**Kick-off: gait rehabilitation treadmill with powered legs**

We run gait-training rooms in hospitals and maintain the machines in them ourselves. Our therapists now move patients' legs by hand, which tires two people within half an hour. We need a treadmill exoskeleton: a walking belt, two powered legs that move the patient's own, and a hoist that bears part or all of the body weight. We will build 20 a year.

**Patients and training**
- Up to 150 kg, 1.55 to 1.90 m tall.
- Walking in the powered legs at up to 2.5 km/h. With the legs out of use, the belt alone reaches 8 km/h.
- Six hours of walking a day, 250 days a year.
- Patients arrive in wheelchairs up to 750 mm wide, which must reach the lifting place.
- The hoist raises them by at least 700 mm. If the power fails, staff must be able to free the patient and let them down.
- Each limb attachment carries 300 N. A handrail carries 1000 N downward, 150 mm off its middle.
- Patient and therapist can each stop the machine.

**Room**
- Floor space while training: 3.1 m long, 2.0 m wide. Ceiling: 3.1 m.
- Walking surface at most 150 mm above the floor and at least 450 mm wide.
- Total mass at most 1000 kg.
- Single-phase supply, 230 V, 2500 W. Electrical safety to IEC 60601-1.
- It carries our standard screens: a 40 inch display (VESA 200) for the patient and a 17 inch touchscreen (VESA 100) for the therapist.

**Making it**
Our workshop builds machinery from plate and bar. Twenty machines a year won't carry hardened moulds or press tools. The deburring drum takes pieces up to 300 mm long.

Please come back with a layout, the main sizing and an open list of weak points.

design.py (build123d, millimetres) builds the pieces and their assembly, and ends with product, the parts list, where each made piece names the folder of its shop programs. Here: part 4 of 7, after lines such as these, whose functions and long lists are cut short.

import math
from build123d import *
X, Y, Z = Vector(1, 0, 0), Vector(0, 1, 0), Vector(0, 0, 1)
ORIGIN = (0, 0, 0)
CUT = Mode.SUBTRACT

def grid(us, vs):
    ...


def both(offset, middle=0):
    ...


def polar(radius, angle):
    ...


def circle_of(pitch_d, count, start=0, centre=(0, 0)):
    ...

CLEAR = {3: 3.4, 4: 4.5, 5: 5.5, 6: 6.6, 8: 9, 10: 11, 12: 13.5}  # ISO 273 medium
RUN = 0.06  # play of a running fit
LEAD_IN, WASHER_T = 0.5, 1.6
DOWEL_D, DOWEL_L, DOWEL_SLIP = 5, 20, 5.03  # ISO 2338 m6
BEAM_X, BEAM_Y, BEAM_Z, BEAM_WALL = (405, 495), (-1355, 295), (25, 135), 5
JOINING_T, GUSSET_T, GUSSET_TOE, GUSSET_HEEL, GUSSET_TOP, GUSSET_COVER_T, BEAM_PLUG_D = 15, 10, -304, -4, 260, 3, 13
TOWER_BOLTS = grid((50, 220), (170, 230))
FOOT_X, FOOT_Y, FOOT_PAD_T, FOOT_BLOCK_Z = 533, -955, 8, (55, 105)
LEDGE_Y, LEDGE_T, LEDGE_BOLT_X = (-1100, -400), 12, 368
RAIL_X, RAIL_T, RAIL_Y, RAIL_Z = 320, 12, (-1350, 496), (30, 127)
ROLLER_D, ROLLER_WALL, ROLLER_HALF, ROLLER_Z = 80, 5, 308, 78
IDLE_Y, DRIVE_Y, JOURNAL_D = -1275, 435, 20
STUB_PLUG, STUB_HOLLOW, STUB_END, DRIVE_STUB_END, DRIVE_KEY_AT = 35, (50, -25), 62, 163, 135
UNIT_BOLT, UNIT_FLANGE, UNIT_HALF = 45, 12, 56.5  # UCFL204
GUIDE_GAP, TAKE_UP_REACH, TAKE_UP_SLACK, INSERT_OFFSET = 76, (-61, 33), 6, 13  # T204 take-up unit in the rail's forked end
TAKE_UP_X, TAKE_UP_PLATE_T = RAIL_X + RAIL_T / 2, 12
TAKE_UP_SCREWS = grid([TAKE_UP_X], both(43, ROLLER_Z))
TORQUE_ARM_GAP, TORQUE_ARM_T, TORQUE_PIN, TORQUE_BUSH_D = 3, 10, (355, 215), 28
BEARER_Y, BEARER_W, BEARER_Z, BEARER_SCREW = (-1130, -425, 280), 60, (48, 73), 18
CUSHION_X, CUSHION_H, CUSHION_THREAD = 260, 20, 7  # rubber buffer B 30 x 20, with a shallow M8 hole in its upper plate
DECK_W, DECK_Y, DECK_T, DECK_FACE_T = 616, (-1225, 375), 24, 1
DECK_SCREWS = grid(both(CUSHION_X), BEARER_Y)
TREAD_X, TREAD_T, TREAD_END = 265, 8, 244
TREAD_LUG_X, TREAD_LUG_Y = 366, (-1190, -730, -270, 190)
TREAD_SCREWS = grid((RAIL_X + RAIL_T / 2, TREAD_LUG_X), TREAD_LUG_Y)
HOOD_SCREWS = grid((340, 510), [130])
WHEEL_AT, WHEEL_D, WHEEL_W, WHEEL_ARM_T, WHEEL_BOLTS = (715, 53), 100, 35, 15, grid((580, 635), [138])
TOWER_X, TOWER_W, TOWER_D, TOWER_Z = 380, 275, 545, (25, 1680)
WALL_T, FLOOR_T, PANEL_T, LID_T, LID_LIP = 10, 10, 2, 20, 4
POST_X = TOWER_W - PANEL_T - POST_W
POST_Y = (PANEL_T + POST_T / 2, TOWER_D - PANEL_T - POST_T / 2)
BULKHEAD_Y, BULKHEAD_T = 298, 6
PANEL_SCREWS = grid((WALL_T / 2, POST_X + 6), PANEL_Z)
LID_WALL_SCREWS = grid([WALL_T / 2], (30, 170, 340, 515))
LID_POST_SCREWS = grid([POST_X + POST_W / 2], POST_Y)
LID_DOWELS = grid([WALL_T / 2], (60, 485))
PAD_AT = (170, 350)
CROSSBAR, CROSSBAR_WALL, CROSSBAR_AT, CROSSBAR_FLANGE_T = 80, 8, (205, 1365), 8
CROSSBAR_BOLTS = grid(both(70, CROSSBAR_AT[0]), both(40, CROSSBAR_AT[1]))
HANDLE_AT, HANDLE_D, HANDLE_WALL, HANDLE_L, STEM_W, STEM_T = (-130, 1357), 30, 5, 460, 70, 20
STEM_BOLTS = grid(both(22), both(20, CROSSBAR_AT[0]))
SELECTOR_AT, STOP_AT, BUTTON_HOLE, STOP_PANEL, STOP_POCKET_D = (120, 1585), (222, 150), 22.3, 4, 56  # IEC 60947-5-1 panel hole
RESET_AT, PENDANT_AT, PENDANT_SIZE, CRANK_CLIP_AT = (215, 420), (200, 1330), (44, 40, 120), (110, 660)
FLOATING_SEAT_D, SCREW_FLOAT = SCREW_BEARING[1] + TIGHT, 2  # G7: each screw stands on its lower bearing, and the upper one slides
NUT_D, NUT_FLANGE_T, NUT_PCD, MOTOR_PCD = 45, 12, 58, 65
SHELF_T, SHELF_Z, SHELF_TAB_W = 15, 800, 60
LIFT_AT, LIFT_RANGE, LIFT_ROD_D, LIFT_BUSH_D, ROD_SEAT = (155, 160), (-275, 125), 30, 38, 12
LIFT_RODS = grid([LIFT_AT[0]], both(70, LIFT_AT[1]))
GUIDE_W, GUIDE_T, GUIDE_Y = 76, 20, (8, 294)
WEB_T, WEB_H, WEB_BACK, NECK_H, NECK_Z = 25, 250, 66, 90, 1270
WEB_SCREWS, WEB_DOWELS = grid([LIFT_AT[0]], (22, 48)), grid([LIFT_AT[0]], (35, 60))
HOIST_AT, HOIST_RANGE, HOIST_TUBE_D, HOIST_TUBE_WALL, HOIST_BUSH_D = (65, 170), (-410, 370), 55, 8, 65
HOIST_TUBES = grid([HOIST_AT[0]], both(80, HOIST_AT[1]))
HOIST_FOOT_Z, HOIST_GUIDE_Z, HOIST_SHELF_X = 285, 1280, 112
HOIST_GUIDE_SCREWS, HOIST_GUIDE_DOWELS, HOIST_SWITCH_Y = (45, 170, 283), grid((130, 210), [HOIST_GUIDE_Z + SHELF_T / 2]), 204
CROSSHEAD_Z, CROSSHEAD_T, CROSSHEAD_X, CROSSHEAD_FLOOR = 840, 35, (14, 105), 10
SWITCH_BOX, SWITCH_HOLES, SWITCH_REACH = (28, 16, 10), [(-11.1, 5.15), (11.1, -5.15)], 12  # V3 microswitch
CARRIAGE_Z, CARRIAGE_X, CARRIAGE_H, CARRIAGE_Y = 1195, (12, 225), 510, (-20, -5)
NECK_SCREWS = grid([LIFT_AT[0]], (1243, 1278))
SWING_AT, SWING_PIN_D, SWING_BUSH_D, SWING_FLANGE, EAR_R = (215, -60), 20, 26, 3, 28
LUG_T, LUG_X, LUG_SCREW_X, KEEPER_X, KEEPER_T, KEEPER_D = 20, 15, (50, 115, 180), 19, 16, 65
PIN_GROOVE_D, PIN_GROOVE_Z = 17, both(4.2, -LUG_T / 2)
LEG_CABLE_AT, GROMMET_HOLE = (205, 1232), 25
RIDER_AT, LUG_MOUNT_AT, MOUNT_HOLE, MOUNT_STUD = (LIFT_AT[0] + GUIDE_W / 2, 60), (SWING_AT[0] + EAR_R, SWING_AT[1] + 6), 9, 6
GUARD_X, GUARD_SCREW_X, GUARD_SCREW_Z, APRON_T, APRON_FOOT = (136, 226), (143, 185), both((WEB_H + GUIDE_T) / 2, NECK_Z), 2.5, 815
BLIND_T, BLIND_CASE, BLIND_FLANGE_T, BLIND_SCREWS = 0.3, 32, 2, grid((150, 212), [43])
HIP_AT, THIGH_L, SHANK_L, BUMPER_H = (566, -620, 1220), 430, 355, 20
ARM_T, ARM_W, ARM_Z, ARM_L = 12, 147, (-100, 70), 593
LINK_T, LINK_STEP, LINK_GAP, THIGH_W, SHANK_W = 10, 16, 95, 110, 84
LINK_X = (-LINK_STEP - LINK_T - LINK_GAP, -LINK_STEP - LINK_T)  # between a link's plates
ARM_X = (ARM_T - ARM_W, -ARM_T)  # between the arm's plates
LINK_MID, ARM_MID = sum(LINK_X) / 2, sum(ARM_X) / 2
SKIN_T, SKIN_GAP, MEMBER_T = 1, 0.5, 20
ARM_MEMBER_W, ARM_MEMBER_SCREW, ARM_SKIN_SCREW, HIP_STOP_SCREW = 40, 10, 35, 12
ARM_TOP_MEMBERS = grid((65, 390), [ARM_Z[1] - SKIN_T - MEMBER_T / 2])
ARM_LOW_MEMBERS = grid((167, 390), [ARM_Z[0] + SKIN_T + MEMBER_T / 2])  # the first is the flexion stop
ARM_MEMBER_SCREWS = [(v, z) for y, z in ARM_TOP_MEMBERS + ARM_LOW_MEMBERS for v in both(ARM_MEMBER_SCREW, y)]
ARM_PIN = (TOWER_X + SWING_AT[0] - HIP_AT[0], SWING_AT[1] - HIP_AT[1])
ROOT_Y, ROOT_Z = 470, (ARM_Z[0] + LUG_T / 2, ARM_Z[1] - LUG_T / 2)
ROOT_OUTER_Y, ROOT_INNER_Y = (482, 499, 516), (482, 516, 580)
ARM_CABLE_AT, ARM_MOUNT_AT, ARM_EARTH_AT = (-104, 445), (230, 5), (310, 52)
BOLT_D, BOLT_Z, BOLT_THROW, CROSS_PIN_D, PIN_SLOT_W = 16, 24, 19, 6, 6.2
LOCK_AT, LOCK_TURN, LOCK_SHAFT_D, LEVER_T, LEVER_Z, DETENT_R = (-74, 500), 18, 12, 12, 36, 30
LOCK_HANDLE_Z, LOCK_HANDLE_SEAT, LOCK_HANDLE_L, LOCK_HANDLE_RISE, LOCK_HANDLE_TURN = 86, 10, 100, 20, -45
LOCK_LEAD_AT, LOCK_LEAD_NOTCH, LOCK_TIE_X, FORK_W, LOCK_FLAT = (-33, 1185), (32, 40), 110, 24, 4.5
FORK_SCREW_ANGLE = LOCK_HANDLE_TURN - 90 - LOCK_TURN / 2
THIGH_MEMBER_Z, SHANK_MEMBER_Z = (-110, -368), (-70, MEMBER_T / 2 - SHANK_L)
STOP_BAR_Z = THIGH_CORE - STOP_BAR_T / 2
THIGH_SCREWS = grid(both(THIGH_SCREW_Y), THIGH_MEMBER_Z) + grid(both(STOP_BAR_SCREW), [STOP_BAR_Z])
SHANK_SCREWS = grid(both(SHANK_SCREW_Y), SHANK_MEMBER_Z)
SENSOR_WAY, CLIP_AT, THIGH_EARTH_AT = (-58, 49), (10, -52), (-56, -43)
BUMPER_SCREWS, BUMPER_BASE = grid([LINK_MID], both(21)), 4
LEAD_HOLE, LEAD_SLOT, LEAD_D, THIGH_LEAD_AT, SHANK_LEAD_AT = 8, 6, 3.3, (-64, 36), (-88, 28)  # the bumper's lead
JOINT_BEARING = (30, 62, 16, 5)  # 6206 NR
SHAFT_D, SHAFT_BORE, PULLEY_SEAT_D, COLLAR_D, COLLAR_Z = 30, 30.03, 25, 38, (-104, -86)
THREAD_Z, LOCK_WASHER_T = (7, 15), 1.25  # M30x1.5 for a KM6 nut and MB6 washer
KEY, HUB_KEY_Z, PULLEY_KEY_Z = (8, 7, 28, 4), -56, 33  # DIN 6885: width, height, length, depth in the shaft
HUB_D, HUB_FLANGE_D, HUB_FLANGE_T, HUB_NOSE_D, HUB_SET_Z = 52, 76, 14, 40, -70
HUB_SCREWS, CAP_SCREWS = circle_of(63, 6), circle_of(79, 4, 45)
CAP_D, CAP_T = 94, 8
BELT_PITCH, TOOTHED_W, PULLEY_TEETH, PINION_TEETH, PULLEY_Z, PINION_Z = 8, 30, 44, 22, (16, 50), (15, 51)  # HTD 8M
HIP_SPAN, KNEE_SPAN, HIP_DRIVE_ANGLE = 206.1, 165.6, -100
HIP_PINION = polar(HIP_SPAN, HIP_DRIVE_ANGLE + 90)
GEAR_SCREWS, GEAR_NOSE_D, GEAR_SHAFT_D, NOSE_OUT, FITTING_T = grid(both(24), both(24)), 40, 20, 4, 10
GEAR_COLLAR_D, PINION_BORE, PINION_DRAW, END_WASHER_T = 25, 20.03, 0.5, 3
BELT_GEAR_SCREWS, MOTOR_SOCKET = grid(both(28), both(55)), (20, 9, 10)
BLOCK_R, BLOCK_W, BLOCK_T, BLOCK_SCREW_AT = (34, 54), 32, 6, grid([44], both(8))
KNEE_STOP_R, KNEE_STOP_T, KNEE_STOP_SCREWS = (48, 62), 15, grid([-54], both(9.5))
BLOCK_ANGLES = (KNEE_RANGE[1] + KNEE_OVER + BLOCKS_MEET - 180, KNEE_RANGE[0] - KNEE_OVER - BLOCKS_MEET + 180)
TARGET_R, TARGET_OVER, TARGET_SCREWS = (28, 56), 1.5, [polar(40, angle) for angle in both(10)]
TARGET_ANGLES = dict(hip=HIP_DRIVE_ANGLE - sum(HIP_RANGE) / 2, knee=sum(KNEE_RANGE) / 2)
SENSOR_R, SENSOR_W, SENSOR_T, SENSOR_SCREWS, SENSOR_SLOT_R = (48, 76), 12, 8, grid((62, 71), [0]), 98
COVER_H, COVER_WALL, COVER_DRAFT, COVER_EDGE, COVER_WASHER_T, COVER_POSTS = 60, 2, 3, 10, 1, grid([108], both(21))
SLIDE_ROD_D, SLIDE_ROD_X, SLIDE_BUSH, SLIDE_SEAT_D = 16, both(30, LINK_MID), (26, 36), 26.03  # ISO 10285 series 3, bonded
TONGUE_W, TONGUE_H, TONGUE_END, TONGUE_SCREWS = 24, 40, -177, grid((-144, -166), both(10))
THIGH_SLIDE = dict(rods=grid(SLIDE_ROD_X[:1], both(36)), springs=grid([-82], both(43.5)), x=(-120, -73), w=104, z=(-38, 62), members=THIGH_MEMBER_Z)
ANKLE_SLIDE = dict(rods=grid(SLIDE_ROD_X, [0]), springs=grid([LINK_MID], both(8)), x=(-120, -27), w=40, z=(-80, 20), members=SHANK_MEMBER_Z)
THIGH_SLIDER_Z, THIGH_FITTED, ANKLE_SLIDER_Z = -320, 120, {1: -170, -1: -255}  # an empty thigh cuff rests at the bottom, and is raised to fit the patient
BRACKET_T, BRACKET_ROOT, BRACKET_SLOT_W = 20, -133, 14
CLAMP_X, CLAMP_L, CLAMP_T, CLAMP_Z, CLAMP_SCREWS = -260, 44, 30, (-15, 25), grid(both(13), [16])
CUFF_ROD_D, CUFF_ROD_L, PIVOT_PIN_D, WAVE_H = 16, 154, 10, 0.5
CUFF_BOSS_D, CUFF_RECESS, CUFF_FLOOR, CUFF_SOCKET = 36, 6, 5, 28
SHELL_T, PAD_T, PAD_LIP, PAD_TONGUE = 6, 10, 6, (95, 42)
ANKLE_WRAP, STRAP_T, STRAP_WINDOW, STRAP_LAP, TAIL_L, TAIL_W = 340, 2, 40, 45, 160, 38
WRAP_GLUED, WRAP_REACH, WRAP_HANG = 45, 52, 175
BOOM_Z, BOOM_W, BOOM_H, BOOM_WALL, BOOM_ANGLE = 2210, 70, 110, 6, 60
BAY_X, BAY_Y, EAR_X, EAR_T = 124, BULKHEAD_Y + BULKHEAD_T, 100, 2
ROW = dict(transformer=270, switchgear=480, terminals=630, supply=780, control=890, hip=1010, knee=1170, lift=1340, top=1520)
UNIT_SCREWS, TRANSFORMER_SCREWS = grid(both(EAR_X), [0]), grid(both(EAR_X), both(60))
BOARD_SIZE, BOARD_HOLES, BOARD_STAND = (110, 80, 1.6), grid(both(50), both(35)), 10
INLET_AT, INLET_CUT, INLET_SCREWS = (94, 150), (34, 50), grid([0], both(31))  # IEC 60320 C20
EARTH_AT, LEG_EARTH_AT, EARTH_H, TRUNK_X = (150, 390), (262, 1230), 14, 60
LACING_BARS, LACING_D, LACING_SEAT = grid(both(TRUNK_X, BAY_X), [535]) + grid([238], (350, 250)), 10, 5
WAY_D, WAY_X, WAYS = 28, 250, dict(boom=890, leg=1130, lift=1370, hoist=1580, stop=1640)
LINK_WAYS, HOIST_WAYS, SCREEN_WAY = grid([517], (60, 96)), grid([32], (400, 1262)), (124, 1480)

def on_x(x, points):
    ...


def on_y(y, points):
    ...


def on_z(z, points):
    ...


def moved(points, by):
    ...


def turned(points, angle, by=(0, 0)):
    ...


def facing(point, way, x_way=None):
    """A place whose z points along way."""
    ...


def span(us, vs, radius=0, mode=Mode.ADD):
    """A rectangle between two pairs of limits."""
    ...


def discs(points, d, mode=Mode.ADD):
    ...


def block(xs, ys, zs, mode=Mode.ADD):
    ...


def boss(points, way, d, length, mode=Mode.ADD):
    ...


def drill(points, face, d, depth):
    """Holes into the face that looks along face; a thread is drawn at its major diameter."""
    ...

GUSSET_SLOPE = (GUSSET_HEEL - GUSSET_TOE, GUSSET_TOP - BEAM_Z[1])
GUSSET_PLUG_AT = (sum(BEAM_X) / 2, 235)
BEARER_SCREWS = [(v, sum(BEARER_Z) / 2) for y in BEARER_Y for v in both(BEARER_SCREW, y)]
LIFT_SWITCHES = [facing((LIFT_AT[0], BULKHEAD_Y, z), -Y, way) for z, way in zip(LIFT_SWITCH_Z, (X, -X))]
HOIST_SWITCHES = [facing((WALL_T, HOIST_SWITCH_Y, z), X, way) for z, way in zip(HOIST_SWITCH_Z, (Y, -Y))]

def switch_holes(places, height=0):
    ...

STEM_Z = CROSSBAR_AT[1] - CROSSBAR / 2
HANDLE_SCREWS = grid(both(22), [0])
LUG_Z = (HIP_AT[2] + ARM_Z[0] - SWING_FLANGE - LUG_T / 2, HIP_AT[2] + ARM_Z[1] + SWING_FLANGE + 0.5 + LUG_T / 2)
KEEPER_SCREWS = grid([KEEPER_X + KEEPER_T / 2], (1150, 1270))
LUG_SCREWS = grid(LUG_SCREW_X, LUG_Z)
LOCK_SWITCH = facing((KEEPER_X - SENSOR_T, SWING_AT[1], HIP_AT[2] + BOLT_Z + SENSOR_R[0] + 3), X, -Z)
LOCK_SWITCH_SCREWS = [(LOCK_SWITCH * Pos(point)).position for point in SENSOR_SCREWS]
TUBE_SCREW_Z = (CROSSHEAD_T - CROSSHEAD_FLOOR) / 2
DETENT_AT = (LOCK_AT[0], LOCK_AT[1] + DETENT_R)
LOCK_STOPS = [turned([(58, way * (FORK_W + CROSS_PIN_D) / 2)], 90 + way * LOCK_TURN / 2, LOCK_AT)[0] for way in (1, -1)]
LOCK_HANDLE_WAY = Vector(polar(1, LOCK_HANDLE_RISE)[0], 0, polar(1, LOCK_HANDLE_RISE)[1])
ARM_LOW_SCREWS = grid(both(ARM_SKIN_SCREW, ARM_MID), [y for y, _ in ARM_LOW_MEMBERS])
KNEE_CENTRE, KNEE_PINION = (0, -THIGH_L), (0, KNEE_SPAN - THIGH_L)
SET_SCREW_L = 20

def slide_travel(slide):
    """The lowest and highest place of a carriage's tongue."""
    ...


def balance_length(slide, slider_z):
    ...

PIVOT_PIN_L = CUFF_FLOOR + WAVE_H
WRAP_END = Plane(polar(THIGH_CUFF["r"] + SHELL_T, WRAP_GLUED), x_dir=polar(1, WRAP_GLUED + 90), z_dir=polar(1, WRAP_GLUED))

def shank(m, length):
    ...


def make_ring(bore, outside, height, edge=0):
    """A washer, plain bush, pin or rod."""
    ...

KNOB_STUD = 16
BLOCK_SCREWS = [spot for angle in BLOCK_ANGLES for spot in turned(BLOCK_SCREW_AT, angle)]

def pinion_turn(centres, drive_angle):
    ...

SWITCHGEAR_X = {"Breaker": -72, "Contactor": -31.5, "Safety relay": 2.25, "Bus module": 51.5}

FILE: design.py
INLET_DEPTH = 50


def make_mains_inlet():
    with BuildPart() as inlet:
        block(both(21), (0, 3), both(37))
        block(both(INLET_CUT[0] / 2 - 0.3), (-INLET_DEPTH, 0), both(INLET_CUT[1] / 2 - 0.3))
        block(both(11), (-15, 3), both(15), CUT)
        drill(on_y(0, INLET_SCREWS), -Y, CLEAR[4], 3)
    return inlet.part


def make_reversing_board():
    with BuildPart() as board:
        with BuildSketch():
            Rectangle(*BOARD_SIZE[:2])
            discs(BOARD_HOLES, 3.2, CUT)
        extrude(amount=BOARD_SIZE[2])
    return board.part


def make_lacing_bar():
    return make_ring(0, LACING_D, TOWER_Z[1] - TOWER_Z[0] + LACING_SEAT - 1)  # screwed into the floor, steadied by the lid


TIE_MOUNT_H, TALL_MOUNT_H, CLIP_H, CLIP_BORE = 6, 20, 25, 12


def make_cable_clip():
    with BuildPart() as clip:
        with BuildSketch(Plane.YZ):
            discs([(0, CLIP_H)], CLIP_BORE + 3)
            span(both(2), (0, CLIP_H))
            discs([(0, CLIP_H)], CLIP_BORE, CUT)
            span(both(1), (CLIP_H, 2 * CLIP_H), mode=CUT)
        extrude(amount=4, both=True)
        boss([ORIGIN], Z, 14, 3)
        shank(4, MOUNT_STUD)
    return clip.part


def make_tie_mount(height=TIE_MOUNT_H):
    with BuildPart() as mount:
        block(both(9.5), both(9.5), (0, 1.5))
        block(both(6), both(3), (0, height))
        block(both(3), both(3), (height - 4.5, height - 2), CUT)
    return mount.part


def make_screwed_tie_mount(height):
    with BuildPart() as mount:
        add(make_tie_mount(height))
        shank(4, MOUNT_STUD)
    return mount.part


# ================================================================ order of assembly
PLACES, BODIES, JOINS, GROUPS = {}, {"frame": []}, [], []


class Bench:
    """A sub-assembly, put together step by step in its own coordinates. Side -1 is the left-hand twin."""

    def __init__(self, name, frame=Location(), side=1, body="frame"):
        self.name, self.frame, self.side, self.body, self.steps = name, frame, side, body, []

    def within(self, frame, body=None, side=None):
        """The same list of steps, seen from other coordinates or for another body."""
        view = Bench(self.name, frame, side or self.side, body or self.body)
        view.steps = self.steps
        return view

    def point(self, point):
        x, y, z = (self.frame * Pos(*point)).position
        return [round(self.side * x, 3), round(y, 3), round(z, 3)]

    def way(self, way):
        x, y, z = (self.frame * Pos(*way)).position - self.frame.position
        return [round(self.side * x, 6), round(y, 6), round(z, 6)]

    def copy(self, piece, place=Location(), body=None):
        PLACES.setdefault(piece, []).append((self.frame * place, self.side))
        name = f"{piece}-{len(PLACES[piece])}"
        BODIES.setdefault(body or self.body, []).append(name)
        return name

    def step(self, names, way=Z, travel=100):
        self.steps.append({"put": names, "from": self.way(way), "travel": travel} if self.steps else {"put": names})
        return names

    def put(self, piece, place=Location(), way=Z, travel=100, body=None, **joins):
        return self.put_all(piece, [place], way, travel, body, **joins)[0]

    def put_all(self, piece, places, way=Z, travel=100, body=None, **joins):
        names = self.step([self.copy(piece, place, body) for place in places], way, travel)
        for how, others in joins.items():
            JOINS.extend([name, other, how] for name in names for other in ([others] if isinstance(others, str) else others))
        return names

    def unit(self, parts, place=Location(), way=Z, travel=100):
        """The parts of one bought unit: a piece's name, or its name, body and turn about z."""
        parts = [(part, None, 0) if isinstance(part, str) else (*part, 0)[:3] for part in parts]
        return self.step([self.copy(piece, place * Rot(0, 0, turn), body) for piece, body, turn in parts], way, travel)

    def screw(self, piece, points, way, body=None, room=10):
        return self.put_all(piece, [facing(point, way) for point in points], way, int(piece.rpartition("x")[2]) + room, body)

    def fit(self, group, way=Z, travel=200):
        GROUPS.append({"group": group.name, "steps": group.steps})
        self.step(["@" + group.name], way, travel)


HAND = {1: "right", -1: "left"}
TOWER = Pos(TOWER_X, 0, 0)
HIP = Pos(HIP_AT)
KNEE = HIP * Pos(-LINK_STEP, 0, -THIGH_L)
AXLE = facing(ORIGIN, X)
SWIVEL = Pos(0, HIP_AT[1], BOOM_Z)
BOOM = SWIVEL * Rot(0, 0, BOOM_ANGLE)
HIP_GEAR_AT = facing((-ARM_T, *HIP_PINION), X, Y)
KNEE_GEAR_AT = facing((LINK_X[1], *KNEE_PINION), X)
BELT_GEAR_AT = facing((WALL_T + TORQUE_ARM_GAP + TORQUE_ARM_T, DRIVE_Y, ROLLER_Z), -X)
LIFT_MOTOR_AT = Pos(*LIFT_AT, SHELF_Z - SHELF_T)
HOIST_MOTOR_AT = Pos(*HOIST_AT, HOIST_GUIDE_Z + SHELF_T) * Rot(180, 0, 0)
HOIST_SERVO_AT = facing(HOIST_MOTOR_AT.position, X)
LIFT_SCREW_SPAN, HOIST_SCREW_SPAN = TOWER_Z[1] - SHELF_Z - SCREW_FLOAT, HOIST_GUIDE_Z - HOIST_FOOT_Z - SCREW_FLOAT
TOWER_EARTH = facing((LEG_EARTH_AT[0], BULKHEAD_Y, LEG_EARTH_AT[1]), -Y, -Z)
ARM_EARTH = facing((ARM_X[0], *ARM_EARTH_AT), X, Y)
THIGH_EARTH = facing((*THIGH_EARTH_AT, THIGH_MEMBER_Z[0] + MEMBER_T / 2), Z, -X)
SLIDES, FITTINGS = {}, {}
floor = Bench("machine")


def nth(piece, side, per_side=1, k=1):
    """The name of a copy on one side; the right side is built first."""
    return f"{piece}-{k + per_side * (side < 0)}"


def roller(name, y, stubs):
    bench = Bench(name, Pos(0, y, ROLLER_Z), body=name)
    tube = bench.put("Roller tube", AXLE)
    ends = {side: bench.put(stub, facing((side * ROLLER_HALF, 0, 0), X * side), X * side, weld=tube) for side, stub in zip(HAND, stubs)}
    return bench, ends


def treadmill_side(side, journals):
    bench, face = Bench(f"{HAND[side]} rail", side=side), RAIL_X + RAIL_T
    rail = bench.put("Treadmill rail", Pos(RAIL_X, 0, 0))
    bench.put_all("Rail lug", [Pos(LEDGE_BOLT_X, y, RAIL_Z[1] - LEDGE_T) for y in LEDGE_Y], X, weld=rail)
    bench.put_all("Tread lug", [Pos(TREAD_LUG_X, y, RAIL_Z[1]) for y in TREAD_LUG_Y], X, weld=rail)
    units = (bench.unit(["Take-up housing", ("Take-up insert", "idle roller")], facing((TAKE_UP_X - INSERT_OFFSET - 2, IDLE_Y, ROLLER_Z), X, Y), -Y, 130),
             bench.unit(["Roller bearing housing", ("Roller bearing insert", "drive roller")], facing((face, DRIVE_Y, ROLLER_Z), X, Y), X))
    for (_, insert), journal in zip(units, journals):
        JOINS.append([insert, journal, "press"])  # the insert's own two set screws lock it as well
    bench.screw("Cap screw M10x25", on_x(face + UNIT_FLANGE, grid(both(UNIT_BOLT, DRIVE_Y), [ROLLER_Z])), X)
    bench.put("Take-up plate", way=-Y)
    bench.screw("Cap screw M5x20", on_y(RAIL_Y[0] - TAKE_UP_PLATE_T, TAKE_UP_SCREWS), -Y)
    bench.screw("Cap screw M12x40", [(TAKE_UP_X, RAIL_Y[0] - TAKE_UP_PLATE_T, ROLLER_Z)], -Y)
    return bench


def build_treadmill():
    idle, idle_ends = roller("idle roller", IDLE_Y, ("Roller stub", "Roller stub"))
    drive, drive_ends = roller("drive roller", DRIVE_Y, ("Roller stub", "Drive stub"))
    deck = floor.put("Deck", Pos(0, 0, BEARER_Z[1] + CUSHION_H))
    floor.put("Deck face", Pos(0, 0, BEARER_Z[1] + CUSHION_H + DECK_T), glue=deck)
    for k, y in enumerate(BEARER_Y):
        bearer = Bench(f"bearer {k + 1}", Pos(0, y, 0))
        bearer.put("Deck bearer")
        bearer.put_all("Deck cushion", [Pos(x, 0, BEARER_Z[1]) for x in both(CUSHION_X)])
        floor.fit(bearer, -Z, 25)
    floor.screw("Countersunk screw M8x30", on_z(BEARER_Z[1] + CUSHION_H + DECK_T, DECK_SCREWS), Z)
    for side in HAND:
        here = floor.within(Location(), side=side)
        here.fit(treadmill_side(side, (idle_ends[side], drive_ends[side])), X)
        here.screw("Cap screw M8x30", on_x(RAIL_X + RAIL_T, BEARER_SCREWS), X)
        if side > 0:
            floor.fit(idle, -X, 800)
            floor.fit(drive, -X, 800)
            floor.put("Walking belt", Pos(0, 0, ROLLER_Z), -X, 800)  # a worn belt is cut off, and the new one spliced in place
    floor.put("Roller key", facing((-ROLLER_HALF - DRIVE_KEY_AT, DRIVE_Y, ROLLER_Z + JOURNAL_D / 2), -X), body="drive roller")


def build_beam(side):
    bench = Bench(f"{HAND[side]} beam", side=side)
    beam = bench.put("Side beam")
    bench.put("Beam end", Pos(0, BEAM_Y[0], 0), -Y, weld=beam)
    cheek = bench.put("Joining plate", Pos(BEAM_X[0] - JOINING_T, 0, 0), -X, weld=beam)
    gusset = bench.put("Beam gusset", Pos(BEAM_X[1], 0, 0), X, weld=beam)
    slope = bench.within(Pos(0, GUSSET_TOE, BEAM_Z[1]) * Rot(math.degrees(math.atan2(*GUSSET_SLOPE[::-1])), 0, 0) * Pos(0, 0, -2))
    cover = slope.put("Gusset cover", weld=[cheek, gusset])
    bench.put_all("Beam ledge", [Pos(LEDGE_BOLT_X, y, RAIL_Z[1] - 2 * LEDGE_T) for y in LEDGE_Y], -X, weld=beam)
    plate = bench.put("Foot plate", Pos(BEAM_X[1], FOOT_Y, 0), X, weld=beam)
    bench.put("Foot block", Pos(FOOT_X, FOOT_Y, 0), X, weld=plate)
    slope.put("Beam plug", Pos(GUSSET_PLUG_AT), press=cover)
    bench.put("Beam plug", Pos(sum(BEAM_X) / 2, FOOT_Y, BEAM_Z[1]), press=beam)
    foot = Bench(f"{HAND[side]} foot", Pos(FOOT_X, FOOT_Y, 0), side)
    foot.put("Levelling foot")
    foot.put("Thin nut M16", Pos(0, 0, FOOT_BLOCK_Z[0] - 8))
    bench.fit(foot, -Z)
    here = floor.within(Location(), side=side)
    here.fit(bench, X)
    here.screw("Countersunk screw M8x25", [(LEDGE_BOLT_X, v, RAIL_Z[1]) for y in LEDGE_Y for v in both(20, y)], Z)


def screw_set(bench, screw, nuts, place, between, nut_at, turning, far_bearing="Screw bearing"):
    """A lead screw with its nut under a plate, and a bearing pressed on each end."""
    names = bench.step([bench.copy(screw, place, turning), *(bench.copy(nut, Pos(nut_at)) for nut in nuts)], -Z, between)
    bench.screw("Cap screw M6x25", on_z(nut_at[2] - NUT_FLANGE_T, circle_of(NUT_PCD, 4, 45, nut_at)), -Z)
    rings = []
    for end, bearing in ((place, "Screw bearing"), (place * Pos(0, 0, between) * Rot(180, 0, 0), far_bearing)):
        outer, inner = bench.within(bench.frame * end).unit([(f"{bearing} outer ring", "frame"), (f"{bearing} inner ring", turning)], way=-Z)
        JOINS.append([inner, names[0], "press"])
        rings.append(outer)
    return rings


def build_hoist(tower, foot):
    tower.unit(["Lowering gearbox", ("Lowering gearbox sleeve", "hoist screw"), ("Lowering shaft", "lowering shaft")],
               Pos(*HOIST_AT, HOIST_FOOT_Z - SHELF_T), X, 300)
    tower.screw("Cap screw M6x25", on_z(HOIST_FOOT_Z, circle_of(MOTOR_PCD, 4, 45, HOIST_AT)), Z)
    lower = Bench("hoist screw set", TOWER, body="hoist")
    head = lower.put("Crosshead", Pos(0, 0, CROSSHEAD_Z))
    lower.put("Tube grommet", facing((*HOIST_TUBES[1], CROSSHEAD_Z), -Z), -Z, press=head)
    _, bottom = screw_set(lower, "Hoist screw", ["Hoist nut", "Hoist safety nut"], HOIST_MOTOR_AT * Pos(0, 0, SHELF_T + SCREW_FLOAT), HOIST_SCREW_SPAN,
                          (*HOIST_AT, CROSSHEAD_Z), "hoist screw", "Hoist bearing")
    tower.fit(lower, Z, 1500)
    upper = Bench("hoist drive", TOWER)
    guide = upper.put("Hoist guide", Pos(0, 0, HOIST_GUIDE_Z))
    upper.put_all("Hoist bush", [Pos(point) for point in on_z(HOIST_GUIDE_Z + SHELF_T, HOIST_TUBES)], press=guide)
    upper.step([upper.copy("Hoist gearbox", HOIST_MOTOR_AT), upper.copy("Hoist servo motor", HOIST_SERVO_AT),
                upper.copy("Hoist gearbox sleeve", HOIST_MOTOR_AT, "hoist screw")])
    upper.screw("Cap screw M6x25", on_z(HOIST_GUIDE_Z, circle_of(MOTOR_PCD, 4, 45, HOIST_AT)), -Z)
    tower.fit(upper, Z, 500)
    JOINS.append([bottom, foot, "press"])
    tower.screw("Countersunk screw M8x30", on_x(0, grid(HOIST_GUIDE_SCREWS, [HOIST_GUIDE_Z + SHELF_T / 2])), -X)
    tower.put_all("Hoist tube", [Pos(point) for point in on_z(CROSSHEAD_Z + CROSSHEAD_FLOOR, HOIST_TUBES)], Z, 900, "hoist")
    tower.screw("Cap screw M8x20", [(CROSSHEAD_X[1], y, CROSSHEAD_Z + CROSSHEAD_FLOOR + TUBE_SCREW_Z) for _, y in HOIST_TUBES], X, "hoist")
    tower.put_all("Dowel", [facing(point, X) for point in on_x(0, HOIST_GUIDE_DOWELS)], -X, press=["Right tower wall-1", guide])
    tower.put_all("Hoist limit switch", HOIST_SWITCHES, -Y, 250)
    tower.screw("Cap screw M3x16", switch_holes(HOIST_SWITCHES, SWITCH_BOX[2]), X, room=260)


def build_lift(tower, shelf):
    hand = HAND[tower.side]
    bench = Bench(f"{hand} lift", TOWER, tower.side, f"{hand} carriage")
    web = bench.put("Carriage web", Pos(LIFT_AT[0], 0, NECK_Z))
    for way in (-1, 1):
        outside = NECK_Z + way * (WEB_H / 2 + GUIDE_T)
        low = min(outside, outside - way * GUIDE_T)
        bench.put_all("Dowel", [Pos(point) for point in on_z(NECK_Z + (way * WEB_H - DOWEL_L) / 2, WEB_DOWELS)], Z * way, press=web)
        guide = bench.put("Carriage guide", Pos(0, 0, low), Z * way)
        bench.screw("Cap screw M10x35", on_z(outside, WEB_SCREWS), Z * way)
        bench.put_all("Lift bush", [Pos(point) for point in on_z(low + GUIDE_T, LIFT_RODS)], press=guide)
    rings = screw_set(bench, "Lift screw", ["Lift nut"], Pos(*LIFT_AT, SHELF_Z), LIFT_SCREW_SPAN,
                      (*LIFT_AT, NECK_Z - WEB_H / 2 - GUIDE_T), f"{hand} lift screw")
    tower.fit(bench, Z, 1000)
    JOINS.append([rings[0], shelf, "press"])
    tower.put_all("Lift rod", [Pos(point) for point in on_z(SHELF_Z, LIFT_RODS)], Z, 950)
    tower.screw("Cap screw M10x35", on_z(SHELF_Z - SHELF_T, LIFT_RODS), -Z)
    tower.unit(["Lift motor", ("Lift motor sleeve", f"{hand} lift screw")], LIFT_MOTOR_AT, -Z)
    tower.screw("Cap screw M6x25", on_z(SHELF_Z, circle_of(MOTOR_PCD, 4, 45, LIFT_AT)), Z)
    tower.put_all("Lift limit switch", LIFT_SWITCHES, X, 200)
    tower.screw("Cap screw M3x14", switch_holes(LIFT_SWITCHES, SWITCH_BOX[2]), -Y)


def build_belt_motor(tower):
    bench = Bench("belt motor", TOWER, tower.side)
    arm = bench.put("Torque arm", Pos(WALL_T + TORQUE_ARM_GAP, 0, 0))
    bench.put("Torque arm bush", facing((WALL_T, *TORQUE_PIN), X), X, press=arm)
    bench.unit(["Belt gearbox", "Belt servo motor", ("Belt gearbox sleeve", "drive roller")], BELT_GEAR_AT, X)
    bench.within(TOWER * BELT_GEAR_AT).screw("Cap screw M8x20", on_z(-10, BELT_GEAR_SCREWS), -Z)
    tower.fit(bench, X, 300)
    tower.screw("Cap screw M10x25", on_x(WALL_T + 2 * TORQUE_ARM_GAP + TORQUE_ARM_T, [TORQUE_PIN]), X)


def bay(side, row):
    """The middle of a row of the electrics; the units aren't mirrored."""
    return floor.within(Pos(side * (TOWER_X + BAY_X), BAY_Y, ROW[row]))


def build_electrics(side):
    rows = {"hip": "Servo drive", "knee": "Servo drive", **({"supply": "Power supply", "control": "Control supply", "top": "Servo drive"} if side > 0 else
                                                            {"supply": "Servo drive", "top": "Computer"})}
    for row, piece in rows.items():
        bay(side, row).put(piece, way=Y, travel=300)
        bay(side, row).screw("Button screw M5x8", on_y(EAR_T, UNIT_SCREWS), Y)
    for row, units in {"terminals": {"Terminal block": 0}, **({"switchgear": SWITCHGEAR_X} if side > 0 else {})}.items():
        rail = bay(side, row).put("Top-hat rail", way=Y, travel=300)
        bay(side, row).screw("Button screw M5x8", on_y(1, UNIT_SCREWS), Y)
        for piece, x in units.items():
            bay(side, row).put(piece, Pos(x, 0, 0), Y, 300, snap=rail)
    bay(side, "lift").put_all("Board standoff", [facing(point, Y) for point in on_y(0, BOARD_HOLES)], Y)
    bay(side, "lift").put("Reversing board", facing((0, BOARD_STAND, 0), Y, -X), Y, 300)
    bay(side, "lift").screw("Button screw M3x6", on_y(BOARD_STAND + BOARD_SIZE[2], BOARD_HOLES), Y)
    if side > 0:
        bay(side, "transformer").put("Transformer", way=Y, travel=300)
        bay(side, "transformer").screw("Cap screw M6x10", on_y(4, TRANSFORMER_SCREWS), Y)


def build_tower(side):
    hand = HAND[side]
    frame = Bench(f"{hand} tower", TOWER, side)
    wall = frame.put(f"{hand.title()} tower wall")
    base = frame.put(f"{hand.title()} tower floor", Pos(0, 0, TOWER_Z[0]), X, weld=wall)
    bulkhead = frame.put("Bulkhead", way=Y, travel=300, weld=[wall, base])
    shelf = frame.put("Lift shelf", Pos(0, 0, SHELF_Z), -Y, 320, weld=bulkhead)
    foot = side > 0 and frame.put("Hoist foot", Pos(0, 0, HOIST_FOOT_Z), -Y, 320, weld=[wall, bulkhead])
    frame.put("Tower post", Pos(POST_X, POST_Y[0], 0), X, weld=[base, shelf])
    frame.put("Tower post", Pos(POST_X, POST_Y[1], 0), X, weld=base)
    frame.put("Machine pad", Pos(*PAD_AT, 0), -Z)
    tower = floor.within(TOWER, side=side)
    tower.fit(frame, Z, 300)
    tower.screw("Cap screw M12x25", on_x(0, TOWER_BOLTS), -X)
    tower.put("Wheel arm", Pos(WALL_T, 0, 0), X)
    tower.screw("Cap screw M10x25", on_x(WALL_T + WHEEL_ARM_T, WHEEL_BOLTS), X)
    tower.put("Transport wheel", facing((WALL_T + WHEEL_ARM_T, *WHEEL_AT), X), X, body=f"{hand} wheel")
    tower.put("Wheel axle", facing((WALL_T + WHEEL_ARM_T, *WHEEL_AT), X), X)
    if side > 0:
        build_hoist(tower, foot)
    else:
        build_belt_motor(tower)
    build_lift(tower, shelf)
    build_electrics(side)
    FITTINGS[f"{hand} bay", "earth"] = tower.put("Earth stud", facing((EARTH_AT[0], BAY_Y, EARTH_AT[1]), Y), Y)
    FITTINGS[f"{hand} tower", "earth"] = tower.put("Earth stud", TOWER_EARTH, -Y)
    if side > 0:
        tower.put_all("Bulkhead grommet", [facing(point, Y) for point in on_y(BAY_Y, HOIST_WAYS + [(WAY_X, WAYS["boom"])])], Y, 20, press=bulkhead)
    tower.put_all("Wall grommet", [facing(point, X) for point in on_x(WALL_T, LINK_WAYS)], X, 30, press=wall)
    tower.put_all("Lacing bar", [Pos(point) for point in on_z(TOWER_Z[0], LACING_BARS)], Z, 1700)
    top = Bench(f"{hand} lid", TOWER * Pos(0, 0, TOWER_Z[1]), side)
    lid = top.put(f"{hand.title()} tower lid")
    top.put("Emergency stop button", Pos(*STOP_AT, LID_T))
    top.put("Emergency stop contacts", Pos(*STOP_AT, LID_T), -Z)
    if side > 0:
        top.put_all("Hoist bush", [Pos(point) for point in on_z(LID_T, HOIST_TUBES)], press=lid)
        top.put("Reset button", Pos(*RESET_AT, LID_T))
        top.put("Reset contacts", Pos(*RESET_AT, LID_T), -Z)
    tower.fit(top, Z, 750)
    tower.screw("Countersunk screw M6x35", on_z(TOWER_Z[1] + LID_T, LID_WALL_SCREWS + LID_POST_SCREWS), Z)
    tower.put_all("Lid dowel", [Pos(point) for point in on_z(TOWER_Z[1] - DOWEL_L / 2, LID_DOWELS)], press=[wall, lid])


def build_tower_front(side):
    hand, tower = HAND[side], floor.within(TOWER, side=side)
    tower.put("Slot apron", way=-Y, body=f"{hand} carriage")
    tower.unit(["Blind case", "Blind band"], way=-Y)
    tower.screw("Button screw M4x8", on_z(TOWER_Z[1] - BLIND_FLANGE_T, BLIND_SCREWS), -Z)
    for z, thickness in zip(GUARD_SCREW_Z, (APRON_T, BLIND_T)):
        tower.screw("Button screw M4x8", on_y(GUIDE_Y[0] - thickness, grid(GUARD_SCREW_X, [z])), -Y, f"{hand} carriage")
    panel, dial = Bench(f"{hand} front panel", TOWER, side), facing((SELECTOR_AT[0], 0, SELECTOR_AT[1]), -Y, X)
    panel.put("Front panel")
    panel.put("Switch plate", dial, -Y)
    panel.put("Height selector rocker", dial * Pos(0, 0, PANEL_T), -Y)
    panel.put("Height selector contacts", dial * Pos(0, 0, PANEL_T), Y)
    tower.fit(panel, -Y, 400)
    tower.screw("Button screw M4x10", on_y(0, PANEL_SCREWS), -Y)
    bench = Bench(f"{hand} hinge bracket", TOWER, side, f"{hand} carriage")
    plate = bench.put(f"{hand.title()} carriage plate")
    bench.put_all("Hinge lug", [Pos(0, 0, z) for z in LUG_Z], -Y)
    bench.screw("Countersunk screw M8x30", on_y(CARRIAGE_Y[1], LUG_SCREWS), Y)
    bench.put("Carriage grommet", facing((LEG_CABLE_AT[0], CARRIAGE_Y[0], LEG_CABLE_AT[1]), -Y), -Y, press=plate)
    FITTINGS[bench.body, "mount"] = bench.put("Tie mount", facing((LOCK_TIE_X, CARRIAGE_Y[0], LOCK_LEAD_AT[1]), -Y, X), -Y, glue=plate)
    tower.fit(bench, -Y)
    tower.screw("Countersunk screw M12x40", on_y(CARRIAGE_Y[0], NECK_SCREWS), -Y, f"{hand} carriage")


def build_bridge():
    for side in HAND:
        edge = floor.within(Pos(0, 0, RAIL_Z[1]), side=side)
        edge.put(f"{HAND[side].title()} tread", way=-Y, travel=1700)
        edge.screw("Countersunk screw M5x16", on_z(TREAD_T, TREAD_SCREWS), Z)
    floor.put("Connecting plate", way=Y, travel=600)
    bar = Bench("crossbar")
    tube = bar.put("Crossbar", Pos(0, *CROSSBAR_AT))
    for side in HAND:
        bar.within(Location(), side=side).put("Crossbar flange", Pos(TOWER_X - CROSSBAR_FLANGE_T, 0, 0), X, weld=tube)
    bar.put("Handlebar stem", Pos(0, 0, STEM_Z), -Z)
    bar.put("Handlebar block", Pos(0, *HANDLE_AT))
    bar.screw("Cap screw M8x30", on_z(STEM_Z - STEM_T, STEM_BOLTS + moved(HANDLE_SCREWS, (0, HANDLE_AT[0]))), -Z)
    handle = bar.put("Handlebar", Pos(0, *HANDLE_AT) * AXLE, X, 300)
    bar.screw("Set screw M6x10", [(0, HANDLE_AT[0] + HANDLE_D / 2 + 10, HANDLE_AT[1])], Y)
    for side in HAND:
        bar.put("Tube plug", facing((side * HANDLE_L / 2, *HANDLE_AT), X * side), X * side, press=handle)  # its ribs grip in the tube
    floor.fit(bar, -Y, 400)
    for side in HAND:
        tower = floor.within(TOWER, side=side)
        tower.screw("Cap screw M4x14", on_x(WALL_T, HOOD_SCREWS), X)
        tower.screw("Cap screw M8x16", on_x(-CROSSBAR_FLANGE_T, CROSSBAR_BOLTS), -X)


def hub_and_slide(link, shaft_piece, members, screws, cuff, sizes, slider_z):
    """What thigh and shank share on their outer plates: hub, shaft, cross members, and the sprung slide of a cuff."""
    axle, slider = link.within(link.frame * AXLE), f"{HAND[link.side]} {cuff} slider"
    rods, member_z, travel = sizes["rods"], sizes["members"], [end - slider_z for end in slide_travel(sizes)]
    axle.put("Joint hub", way=-Z)
    link.screw("Countersunk screw M6x25", on_x(-LINK_STEP, HUB_SCREWS), X)
    slide = Bench(f"{HAND[link.side]} {cuff} slide", link.frame, link.side, link.body)
    carriage = slide.put(f"{cuff.title()} carriage", Pos(0, 0, slider_z), body=slider)
    for z, way in ((sizes["z"][0], -Z), (sizes["z"][1] - SLIDE_BUSH[1], Z)):
        slide.put_all("Linear ball bush", [Pos(point) for point in on_z(slider_z + z, rods)], way, body=slider, glue=carriage)
    slide.put_all(f"{cuff.title()} guide rod", [Pos(point) for point in on_z(member_z[1] - MEMBER_T / 2, rods)], travel=350)
    cores = slide.put_all(f"{cuff.title()} spring rod", [Pos(point) for point in on_z(member_z[1] - MEMBER_T / 2, sizes["springs"])], travel=350)
    seats = on_z(member_z[1] + MEMBER_T / 2, sizes["springs"])
    springs = slide.put_all("Raised balance spring" if travel[0] else "Balance spring", [Pos(point) for point in seats], -Z, 150)
    for spring, point in zip(springs, seats):
        SPRINGS.append({"copy": spring, "from": [link.body, link.point(point)], "to": [slider, link.point(Vector(point) + Z * balance_length(sizes, slider_z))]})
    ends = [slide.put(piece, Pos(0, 0, z), way) for piece, z, way in zip(members, member_z, (Z, -Z))]
    JOINS.extend([core, ends[1], "glue"] for core in cores)
    for x, y in rods:
        way = X if x > LINK_MID else -X
        slide.screw("Set screw M5x8", [Vector(x, y, z) + way * (SLIDE_ROD_D / 2 + 8) for z in member_z], way)
    k, lead, way = (1, THIGH_LEAD_AT, -Z) if cuff == "thigh" else (0, SHANK_LEAD_AT, Z)
    FITTINGS[link.body, "grommet"] = slide.put("Lead grommet", facing((*lead, member_z[k] + way.Z * MEMBER_T / 2), way), way, press=ends[k])
    if cuff == "thigh":
        FITTINGS[link.body, "earth"] = slide.put("Earth stud", THIGH_EARTH)
    link.fit(slide, -X)
    link.screw("Countersunk screw M5x20", on_x(-LINK_STEP, screws), X)
    keyed = Bench(f"{link.name} shaft", axle.frame, link.side, link.body)
    shaft = keyed.put(shaft_piece)
    keyed.put("Joint key", Pos(SHAFT_D / 2, 0, HUB_KEY_Z), X)
    axle.fit(keyed, -Z)
    axle.screw("Set screw M6x10", [(-SHAFT_D / 2 - 10, 0, HUB_SET_Z)], -X)
    SLIDES[link.side, cuff] = dict(link=link, carriage=carriage, ends=ends, z=slider_z, guide=rods[0], travel=travel)
    return shaft


def build_arm(side):
    hand = HAND[side]
    arm = Bench(f"{hand} leg", HIP, side, f"{hand} arm")
    plate = arm.put(f"{hand.title()} arm outer plate")
    arm.unit(["Hip gearbox", "Hip servo motor", ("Hip gearbox shaft", f"{hand} hip pinion", pinion_turn(HIP_SPAN, HIP_DRIVE_ANGLE) + 90)], HIP_GEAR_AT, -X)
    arm.put("Gearbox fitting", facing((0, *HIP_PINION), X), X)
    arm.screw("Countersunk screw M6x35", on_x(FITTING_T, moved(GEAR_SCREWS, HIP_PINION)), X)
    arm.put_all("Arm cross member", [Pos(point) for point in on_x(ARM_MID, ARM_TOP_MEMBERS)]
                + [Pos(point) * Rot(180, 0, 0) for point in on_x(ARM_MID, ARM_LOW_MEMBERS)], -X)
    arm.screw("Countersunk screw M6x25", on_x(0, ARM_MEMBER_SCREWS), X)
    for z, way in zip(ROOT_Z, (-Z, Z)):
        root = Bench(f"{hand} {'upper' if way.Z > 0 else 'lower'} hinge plate", HIP, side, arm.body)
        ear = root.put("Arm hinge plate", Pos(0, 0, z))
        root.put("Hinge bush", facing((*ARM_PIN, z + way.Z * LUG_T / 2), way), way, press=ear)
        if way.Z > 0:
            build_lock(root, ear)
        arm.fit(root, -X)
    arm.screw("Countersunk screw M6x25", on_x(0, grid(ROOT_OUTER_Y, ROOT_Z)), X)
    bolt = arm.put("Lock bolt", Pos(0, ARM_PIN[1], BOLT_Z) * AXLE, -X, 200, f"{hand} bolt")
    arm.put("Cross pin", Pos(LOCK_AT[0] - BOLT_THROW / 2, ARM_PIN[1], BOLT_Z - BOLT_D / 2), body=f"{hand} bolt", press=bolt)
    return arm, plate


DETENT_BALL_Z = LEVER_Z + LEVER_T + math.sqrt(2.5 ** 2 - 1.75 ** 2)


def lever_screw(lever, angle, tip):
    lever.screw("Set screw M6x10", [(*polar(tip + 10, angle), LEVER_T / 2)], Vector(polar(1, angle)))

def build_lock(root, plate):
    hand = HAND[root.side]
    root.put_all("Lock stop pin", [Pos(point) for point in on_z(ARM_Z[1] - 28, LOCK_STOPS)], press=plate)
    handle = root.within(HIP * Pos(*LOCK_AT, 0) * Rot(0, 0, LOCK_HANDLE_TURN), f"{hand} lock handle")
    handle.put("Lock shaft")
    grip = facing((0, 0, LOCK_HANDLE_Z), LOCK_HANDLE_WAY)
    handle.unit(["Lock handle rod", "Ball knob"], grip, LOCK_HANDLE_WAY)
    handle.put("Lock shim", Pos(0, 0, LEVER_Z + LEVER_T), -Z)
    lever = handle.within(HIP * Pos(*LOCK_AT, LEVER_Z) * Rot(0, 0, 90 + LOCK_TURN / 2))
    lever.put("Fork lever", way=-Z)
    lever_screw(lever, FORK_SCREW_ANGLE, LOCK_FLAT)
    root.step([root.copy("Detent body", Pos(*DETENT_AT, LEVER_Z + LEVER_T + 0.3)), root.copy("Detent ball", Pos(*DETENT_AT, DETENT_BALL_Z), f"{hand} detent ball")])


def joint_bearing(bench, place, turning, plate, shaft):
    outer, inner = bench.within(bench.frame * place).unit(["Joint bearing outer ring", ("Joint bearing inner ring", turning)])
    JOINS.extend([[outer, plate, "press"], [inner, shaft, "press"]])


def build_belt_drive(axle, joint, turning, plate, shaft, centres, angle):
    hand = HAND[axle.side]
    joint_bearing(axle, Location(), turning, plate, shaft)
    axle.put("Lock washer", Pos(0, 0, JOINT_BEARING[3]), body=turning)
    axle.put("Joint lock nut", Pos(0, 0, JOINT_BEARING[3] + LOCK_WASHER_T), body=turning)
    axle.put("Bearing cap")
    axle.screw("Countersunk screw M5x16", on_z(CAP_T, CAP_SCREWS), Z)
    drive = axle.within(axle.frame * Rot(0, 0, angle))
    drive.put("Proximity sensor")
    drive.screw("Cap screw M3x16", on_z(SENSOR_T, SENSOR_SCREWS), Z)
    axle.put("Joint key", Pos(PULLEY_SEAT_D / 2, 0, PULLEY_KEY_Z), X, 20, turning)
    wheel = Bench(f"{hand} {joint} pulley", axle.frame, axle.side, turning)
    _, bush = wheel.unit(["Joint pulley", "Taper bush"])
    back = wheel.within(axle.frame * Pos(0, 0, PULLEY_Z[0]))
    back.put(f"{joint.title()} sensor target", Rot(0, 0, TARGET_ANGLES[joint]), -Z)
    back.screw("Countersunk screw M5x16", on_z(-BLOCK_T, turned(TARGET_SCREWS, TARGET_ANGLES[joint])), -Z)
    if joint == "knee":
        back.put_all("Pulley stop block", [Rot(0, 0, turn) for turn in BLOCK_ANGLES], -Z)
        back.screw("Countersunk screw M6x16", on_z(-BLOCK_T, BLOCK_SCREWS), -Z)
    axle.fit(wheel, Z, 100)
    JOINS.append([bush, shaft, "press"])  # its own screws draw the slit bush tight
    loop, pinion = Bench(f"{hand} {joint} belt", drive.frame, axle.side, axle.body), f"{hand} {joint} pinion"
    loop.put(f"{joint.title()} belt")
    small = loop.copy("Drive pulley", Pos(centres, 0) * Rot(0, 0, pinion_turn(centres, angle) - angle), pinion)
    loop.steps.append({"put": [small], "path": [loop.way(-X * centres), loop.way(Z * 60)]})
    drive.fit(loop, Z, 100)
    drive.put("Shaft end washer", Pos(centres, 0, PINION_Z[1]), body=pinion)
    drive.screw("Button screw M6x16", [(centres, 0, PINION_Z[1] + END_WASHER_T)], Z, pinion)
    drive.put_all("Cover standoff", [Pos(point) for point in COVER_POSTS])


def build_leg(side):
    hand = HAND[side]
    thigh, shank = Bench(f"{hand} thigh", HIP, side, f"{hand} thigh"), Bench(f"{hand} shank", KNEE, side, f"{hand} shank")
    thigh_plate = thigh.put("Thigh outer plate")
    thigh.unit(["Knee gearbox", "Knee servo motor", ("Knee gearbox shaft", f"{hand} knee pinion", pinion_turn(KNEE_SPAN, 0))], KNEE_GEAR_AT, -X)
    thigh.put("Gearbox fitting", facing((-LINK_STEP, *KNEE_PINION), X), X)
    thigh.screw("Countersunk screw M6x35", on_x(FITTING_T - LINK_STEP, moved(GEAR_SCREWS, KNEE_PINION)), X)
    knee = thigh.within(KNEE * AXLE)
    knee.put("Knee stop block")
    knee.screw("Countersunk screw M8x20", on_z(-LINK_T, KNEE_STOP_SCREWS), -Z)
    thigh.put("Thigh stop bar", Pos(LINK_MID, 0, STOP_BAR_Z), -X)
    hip_shaft = hub_and_slide(thigh, "Hip shaft", ("Thigh upper member", "Thigh lower member"), THIGH_SCREWS, "thigh", THIGH_SLIDE, THIGH_SLIDER_Z)
    shank.put("Shank outer plate")
    knee_shaft = hub_and_slide(shank, "Knee shaft", ("Shank upper member", "Shank lower member"), SHANK_SCREWS, "ankle", ANKLE_SLIDE, ANKLE_SLIDER_Z[side])
    leg, arm_plate = build_arm(side)
    leg.fit(thigh, -X)
    stop = leg.within(HIP * Pos(ARM_MID, *ARM_TOP_MEMBERS[0]) * Pos(0, 0, -MEMBER_T / 2))
    stop.put("Hip stop block", way=-X)
    stop.screw("Cap screw M8x30", on_z(-12, grid(both(HIP_STOP_SCREW), [0])), -Z)
    leg.fit(shank, -X)
    inside = LINK_X[0] - LINK_T
    for link, piece, screws in ((thigh, "Thigh inner plate", THIGH_SCREWS), (shank, "Shank inner plate", SHANK_SCREWS)):
        stack = leg.within(link.frame, link.body)
        if link is thigh:
            dressed = Bench(f"{hand} thigh inner plate", HIP, side, link.body)
            plate = dressed.put(piece)
            FITTINGS[link.body, "clip"] = dressed.put("Cable clip", facing((LINK_X[0], *CLIP_AT), X), X)
            stack.fit(dressed, -X)
        else:
            stack.put(piece, way=-X)
        stack.screw("Countersunk screw M5x20", on_x(inside, screws), -X)
        stack.screw("Set screw M6x20", [(inside + LINK_T / 2, 0, SHAFT_D / 2 + SET_SCREW_L)], Z)
        if link is thigh:
            joint_bearing(stack, facing((inside, *KNEE_CENTRE), -X), shank.body, plate, knee_shaft)
    stack.put("Shank bumper", Pos(0, 0, -SHANK_L), -Z)
    stack.screw("Button screw M5x16", on_z(-SHANK_L - BUMPER_BASE, BUMPER_SCREWS), -Z)
    dressed = Bench(f"{hand} arm inner plate", HIP, side, leg.body)
    plate = dressed.put(f"{hand.title()} arm inner plate")
    FITTINGS[leg.body, "mount"] = dressed.put("Tall tie mount", facing((ARM_X[0], *ARM_MOUNT_AT), X, Y), X)
    FITTINGS[leg.body, "earth"] = dressed.put("Earth stud", ARM_EARTH, X)
    leg.fit(dressed, -X)
    leg.screw("Countersunk screw M6x25", on_x(-ARM_W, ARM_MEMBER_SCREWS + grid(ROOT_INNER_Y, ROOT_Z)), -X)
    joint_bearing(leg, facing((-ARM_W, 0, 0), -X), thigh.body, plate, hip_shaft)
    leg.put("Hip end cap", facing((-ARM_W, 0, 0), -X), -X)
    leg.screw("Countersunk screw M5x20", on_x(-ARM_W - CAP_T - 2, CAP_SCREWS), -X)
    build_belt_drive(leg.within(HIP * AXLE), "hip", thigh.body, arm_plate, hip_shaft, HIP_SPAN, HIP_DRIVE_ANGLE)
    build_belt_drive(leg.within(KNEE * AXLE, thigh.body), "knee", shank.body, thigh_plate, knee_shaft, KNEE_SPAN, 0)
    skin = leg.put("Arm bottom skin", Pos(0, 0, ARM_Z[0]), -Z)
    leg.screw("Button screw M4x8", on_z(ARM_Z[0], ARM_LOW_SCREWS), -Z)
    leg.put("Arm grommet", facing((*ARM_CABLE_AT, ARM_Z[0]), -Z), -Z, press=skin)
    carriage = floor.within(TOWER, f"{hand} carriage", side)
    carriage.fit(leg, -Y)
    for z, way in zip(LUG_Z, (-Z, Z)):
        carriage.put("Hinge pin", facing((*SWING_AT, z + way.Z * LUG_T / 2), way), way, 60)
    carriage.put("Lock keeper", way=-X)
    carriage.screw("Cap screw M8x80", on_y(CARRIAGE_Y[0] - KEEPER_D, KEEPER_SCREWS), -Y)
    carriage.put("Lock switch", LOCK_SWITCH, -X)
    carriage.screw("Cap screw M3x16", LOCK_SWITCH_SCREWS, -X)
    carriage.screw("Set screw M8x16", [(SWING_AT[0], SWING_AT[1] - PIN_GROOVE_D / 2 - 16, z) for z in LUG_Z], -Y)


CUFF_TILT = {(1, "thigh"): -8, (-1, "thigh"): 10, (1, "ankle"): 35, (-1, "ankle"): 42}
ROD_Y = TONGUE_W / 2 - CLAMP_T / 2


def build_cuff(side, kind, cuff):
    hand, slide, title = HAND[side], SLIDES[side, kind], kind.title()
    frame, shoulder = slide["link"].frame * Pos(0, 0, slide["z"]), cuff["r"] + CUFF_RECESS + CUFF_FLOOR
    holder = Bench(f"{hand} {kind} bracket", frame, side, f"{hand} {kind} slider")
    holder.put(f"{title} cuff bracket", Pos(0, TONGUE_W / 2, 0))
    end = holder.within(frame * Pos(CLAMP_X, ROD_Y, -cuff["drop"]))
    clamp = end.put("Cuff clamp", way=-Y)
    end.screw("Cap screw M8x40", on_y(CLAMP_T / 2 + BRACKET_T, CLAMP_SCREWS), Y)
    bench = Bench(f"{hand} {kind} cuff", frame * Pos(cuff["x"], ROD_Y, -cuff["drop"]) * Rot(CUFF_TILT[side, kind], 0, 0), side, f"{hand} {kind} cuff")
    shell, outside = bench.put(f"{title} cuff shell"), bench.within(bench.frame * Pos(SHELL_T, 0, 0))
    strap = outside.copy(f"{title} cuff strap")
    bench.steps.append({"put": [strap], "in_place": "wound"})
    JOINS.append([strap, shell, "glue"])
    if kind == "thigh":
        outside.put("Strap tail", WRAP_END.location * Pos(WRAP_REACH, STRAP_LAP - WRAP_HANG, 4 * STRAP_T) * Rot(0, 0, -90), WRAP_END.z_dir, sew=strap)
    else:
        outside.put("Strap tail", facing((-cuff["r"] - SHELL_T - STRAP_T, 0, 0), -X, -Y), -X, sew=strap)
    pivot = bench.within(bench.frame * facing((shoulder, 0, 0), X), f"{hand} {kind} rod")
    rod = pivot.put("Cuff rod")
    spring = pivot.put("Wave washer", Pos(0, 0, -PIVOT_PIN_L), -Z, 20)
    pivot.put("Large washer", Pos(0, 0, -PIVOT_PIN_L - WASHER_T), -Z, 20)
    pivot.screw("Button screw M6x16", [(0, 0, -PIVOT_PIN_L - WASHER_T)], -Z)
    bench.put(f"{title} cuff pad", travel=250, glue=shell)
    holder.fit(bench, -X)
    tail = holder.within(pivot.frame, pivot.body)
    washer = tail.put("Large washer", Pos(0, 0, CUFF_ROD_L), travel=20)
    tail.screw("Button screw M6x12", [(0, 0, CUFF_ROD_L + WASHER_T)], Z)
    knob = end.put("Star knob", facing((0, (RUN - CUFF_ROD_D) / 2 - KNOB_STUD, 0), -Y), -Y)
    link = floor.within(frame, holder.body, side)
    link.fit(holder, Y)
    link.screw("Cap screw M8x40", on_y(TONGUE_W / 2 + BRACKET_T, TONGUE_SCREWS), Y, room=120)
    reach = CLAMP_X - cuff["x"] - shoulder
    slide.update(clamp=clamp, rod=rod, knob=knob, friction=[spring, shell], width_stops=(washer, shell), rod_at=end.point(ORIGIN),
                 pivot_at=pivot.point((0, 0, CUFF_SOCKET / 2)), load_at=holder.point((cuff["x"], ROD_Y + cuff["r"], -cuff["drop"])),
                 width=[reach + CLAMP_L / 2 - CUFF_ROD_L, reach - CLAMP_L / 2 - CUFF_SOCKET])
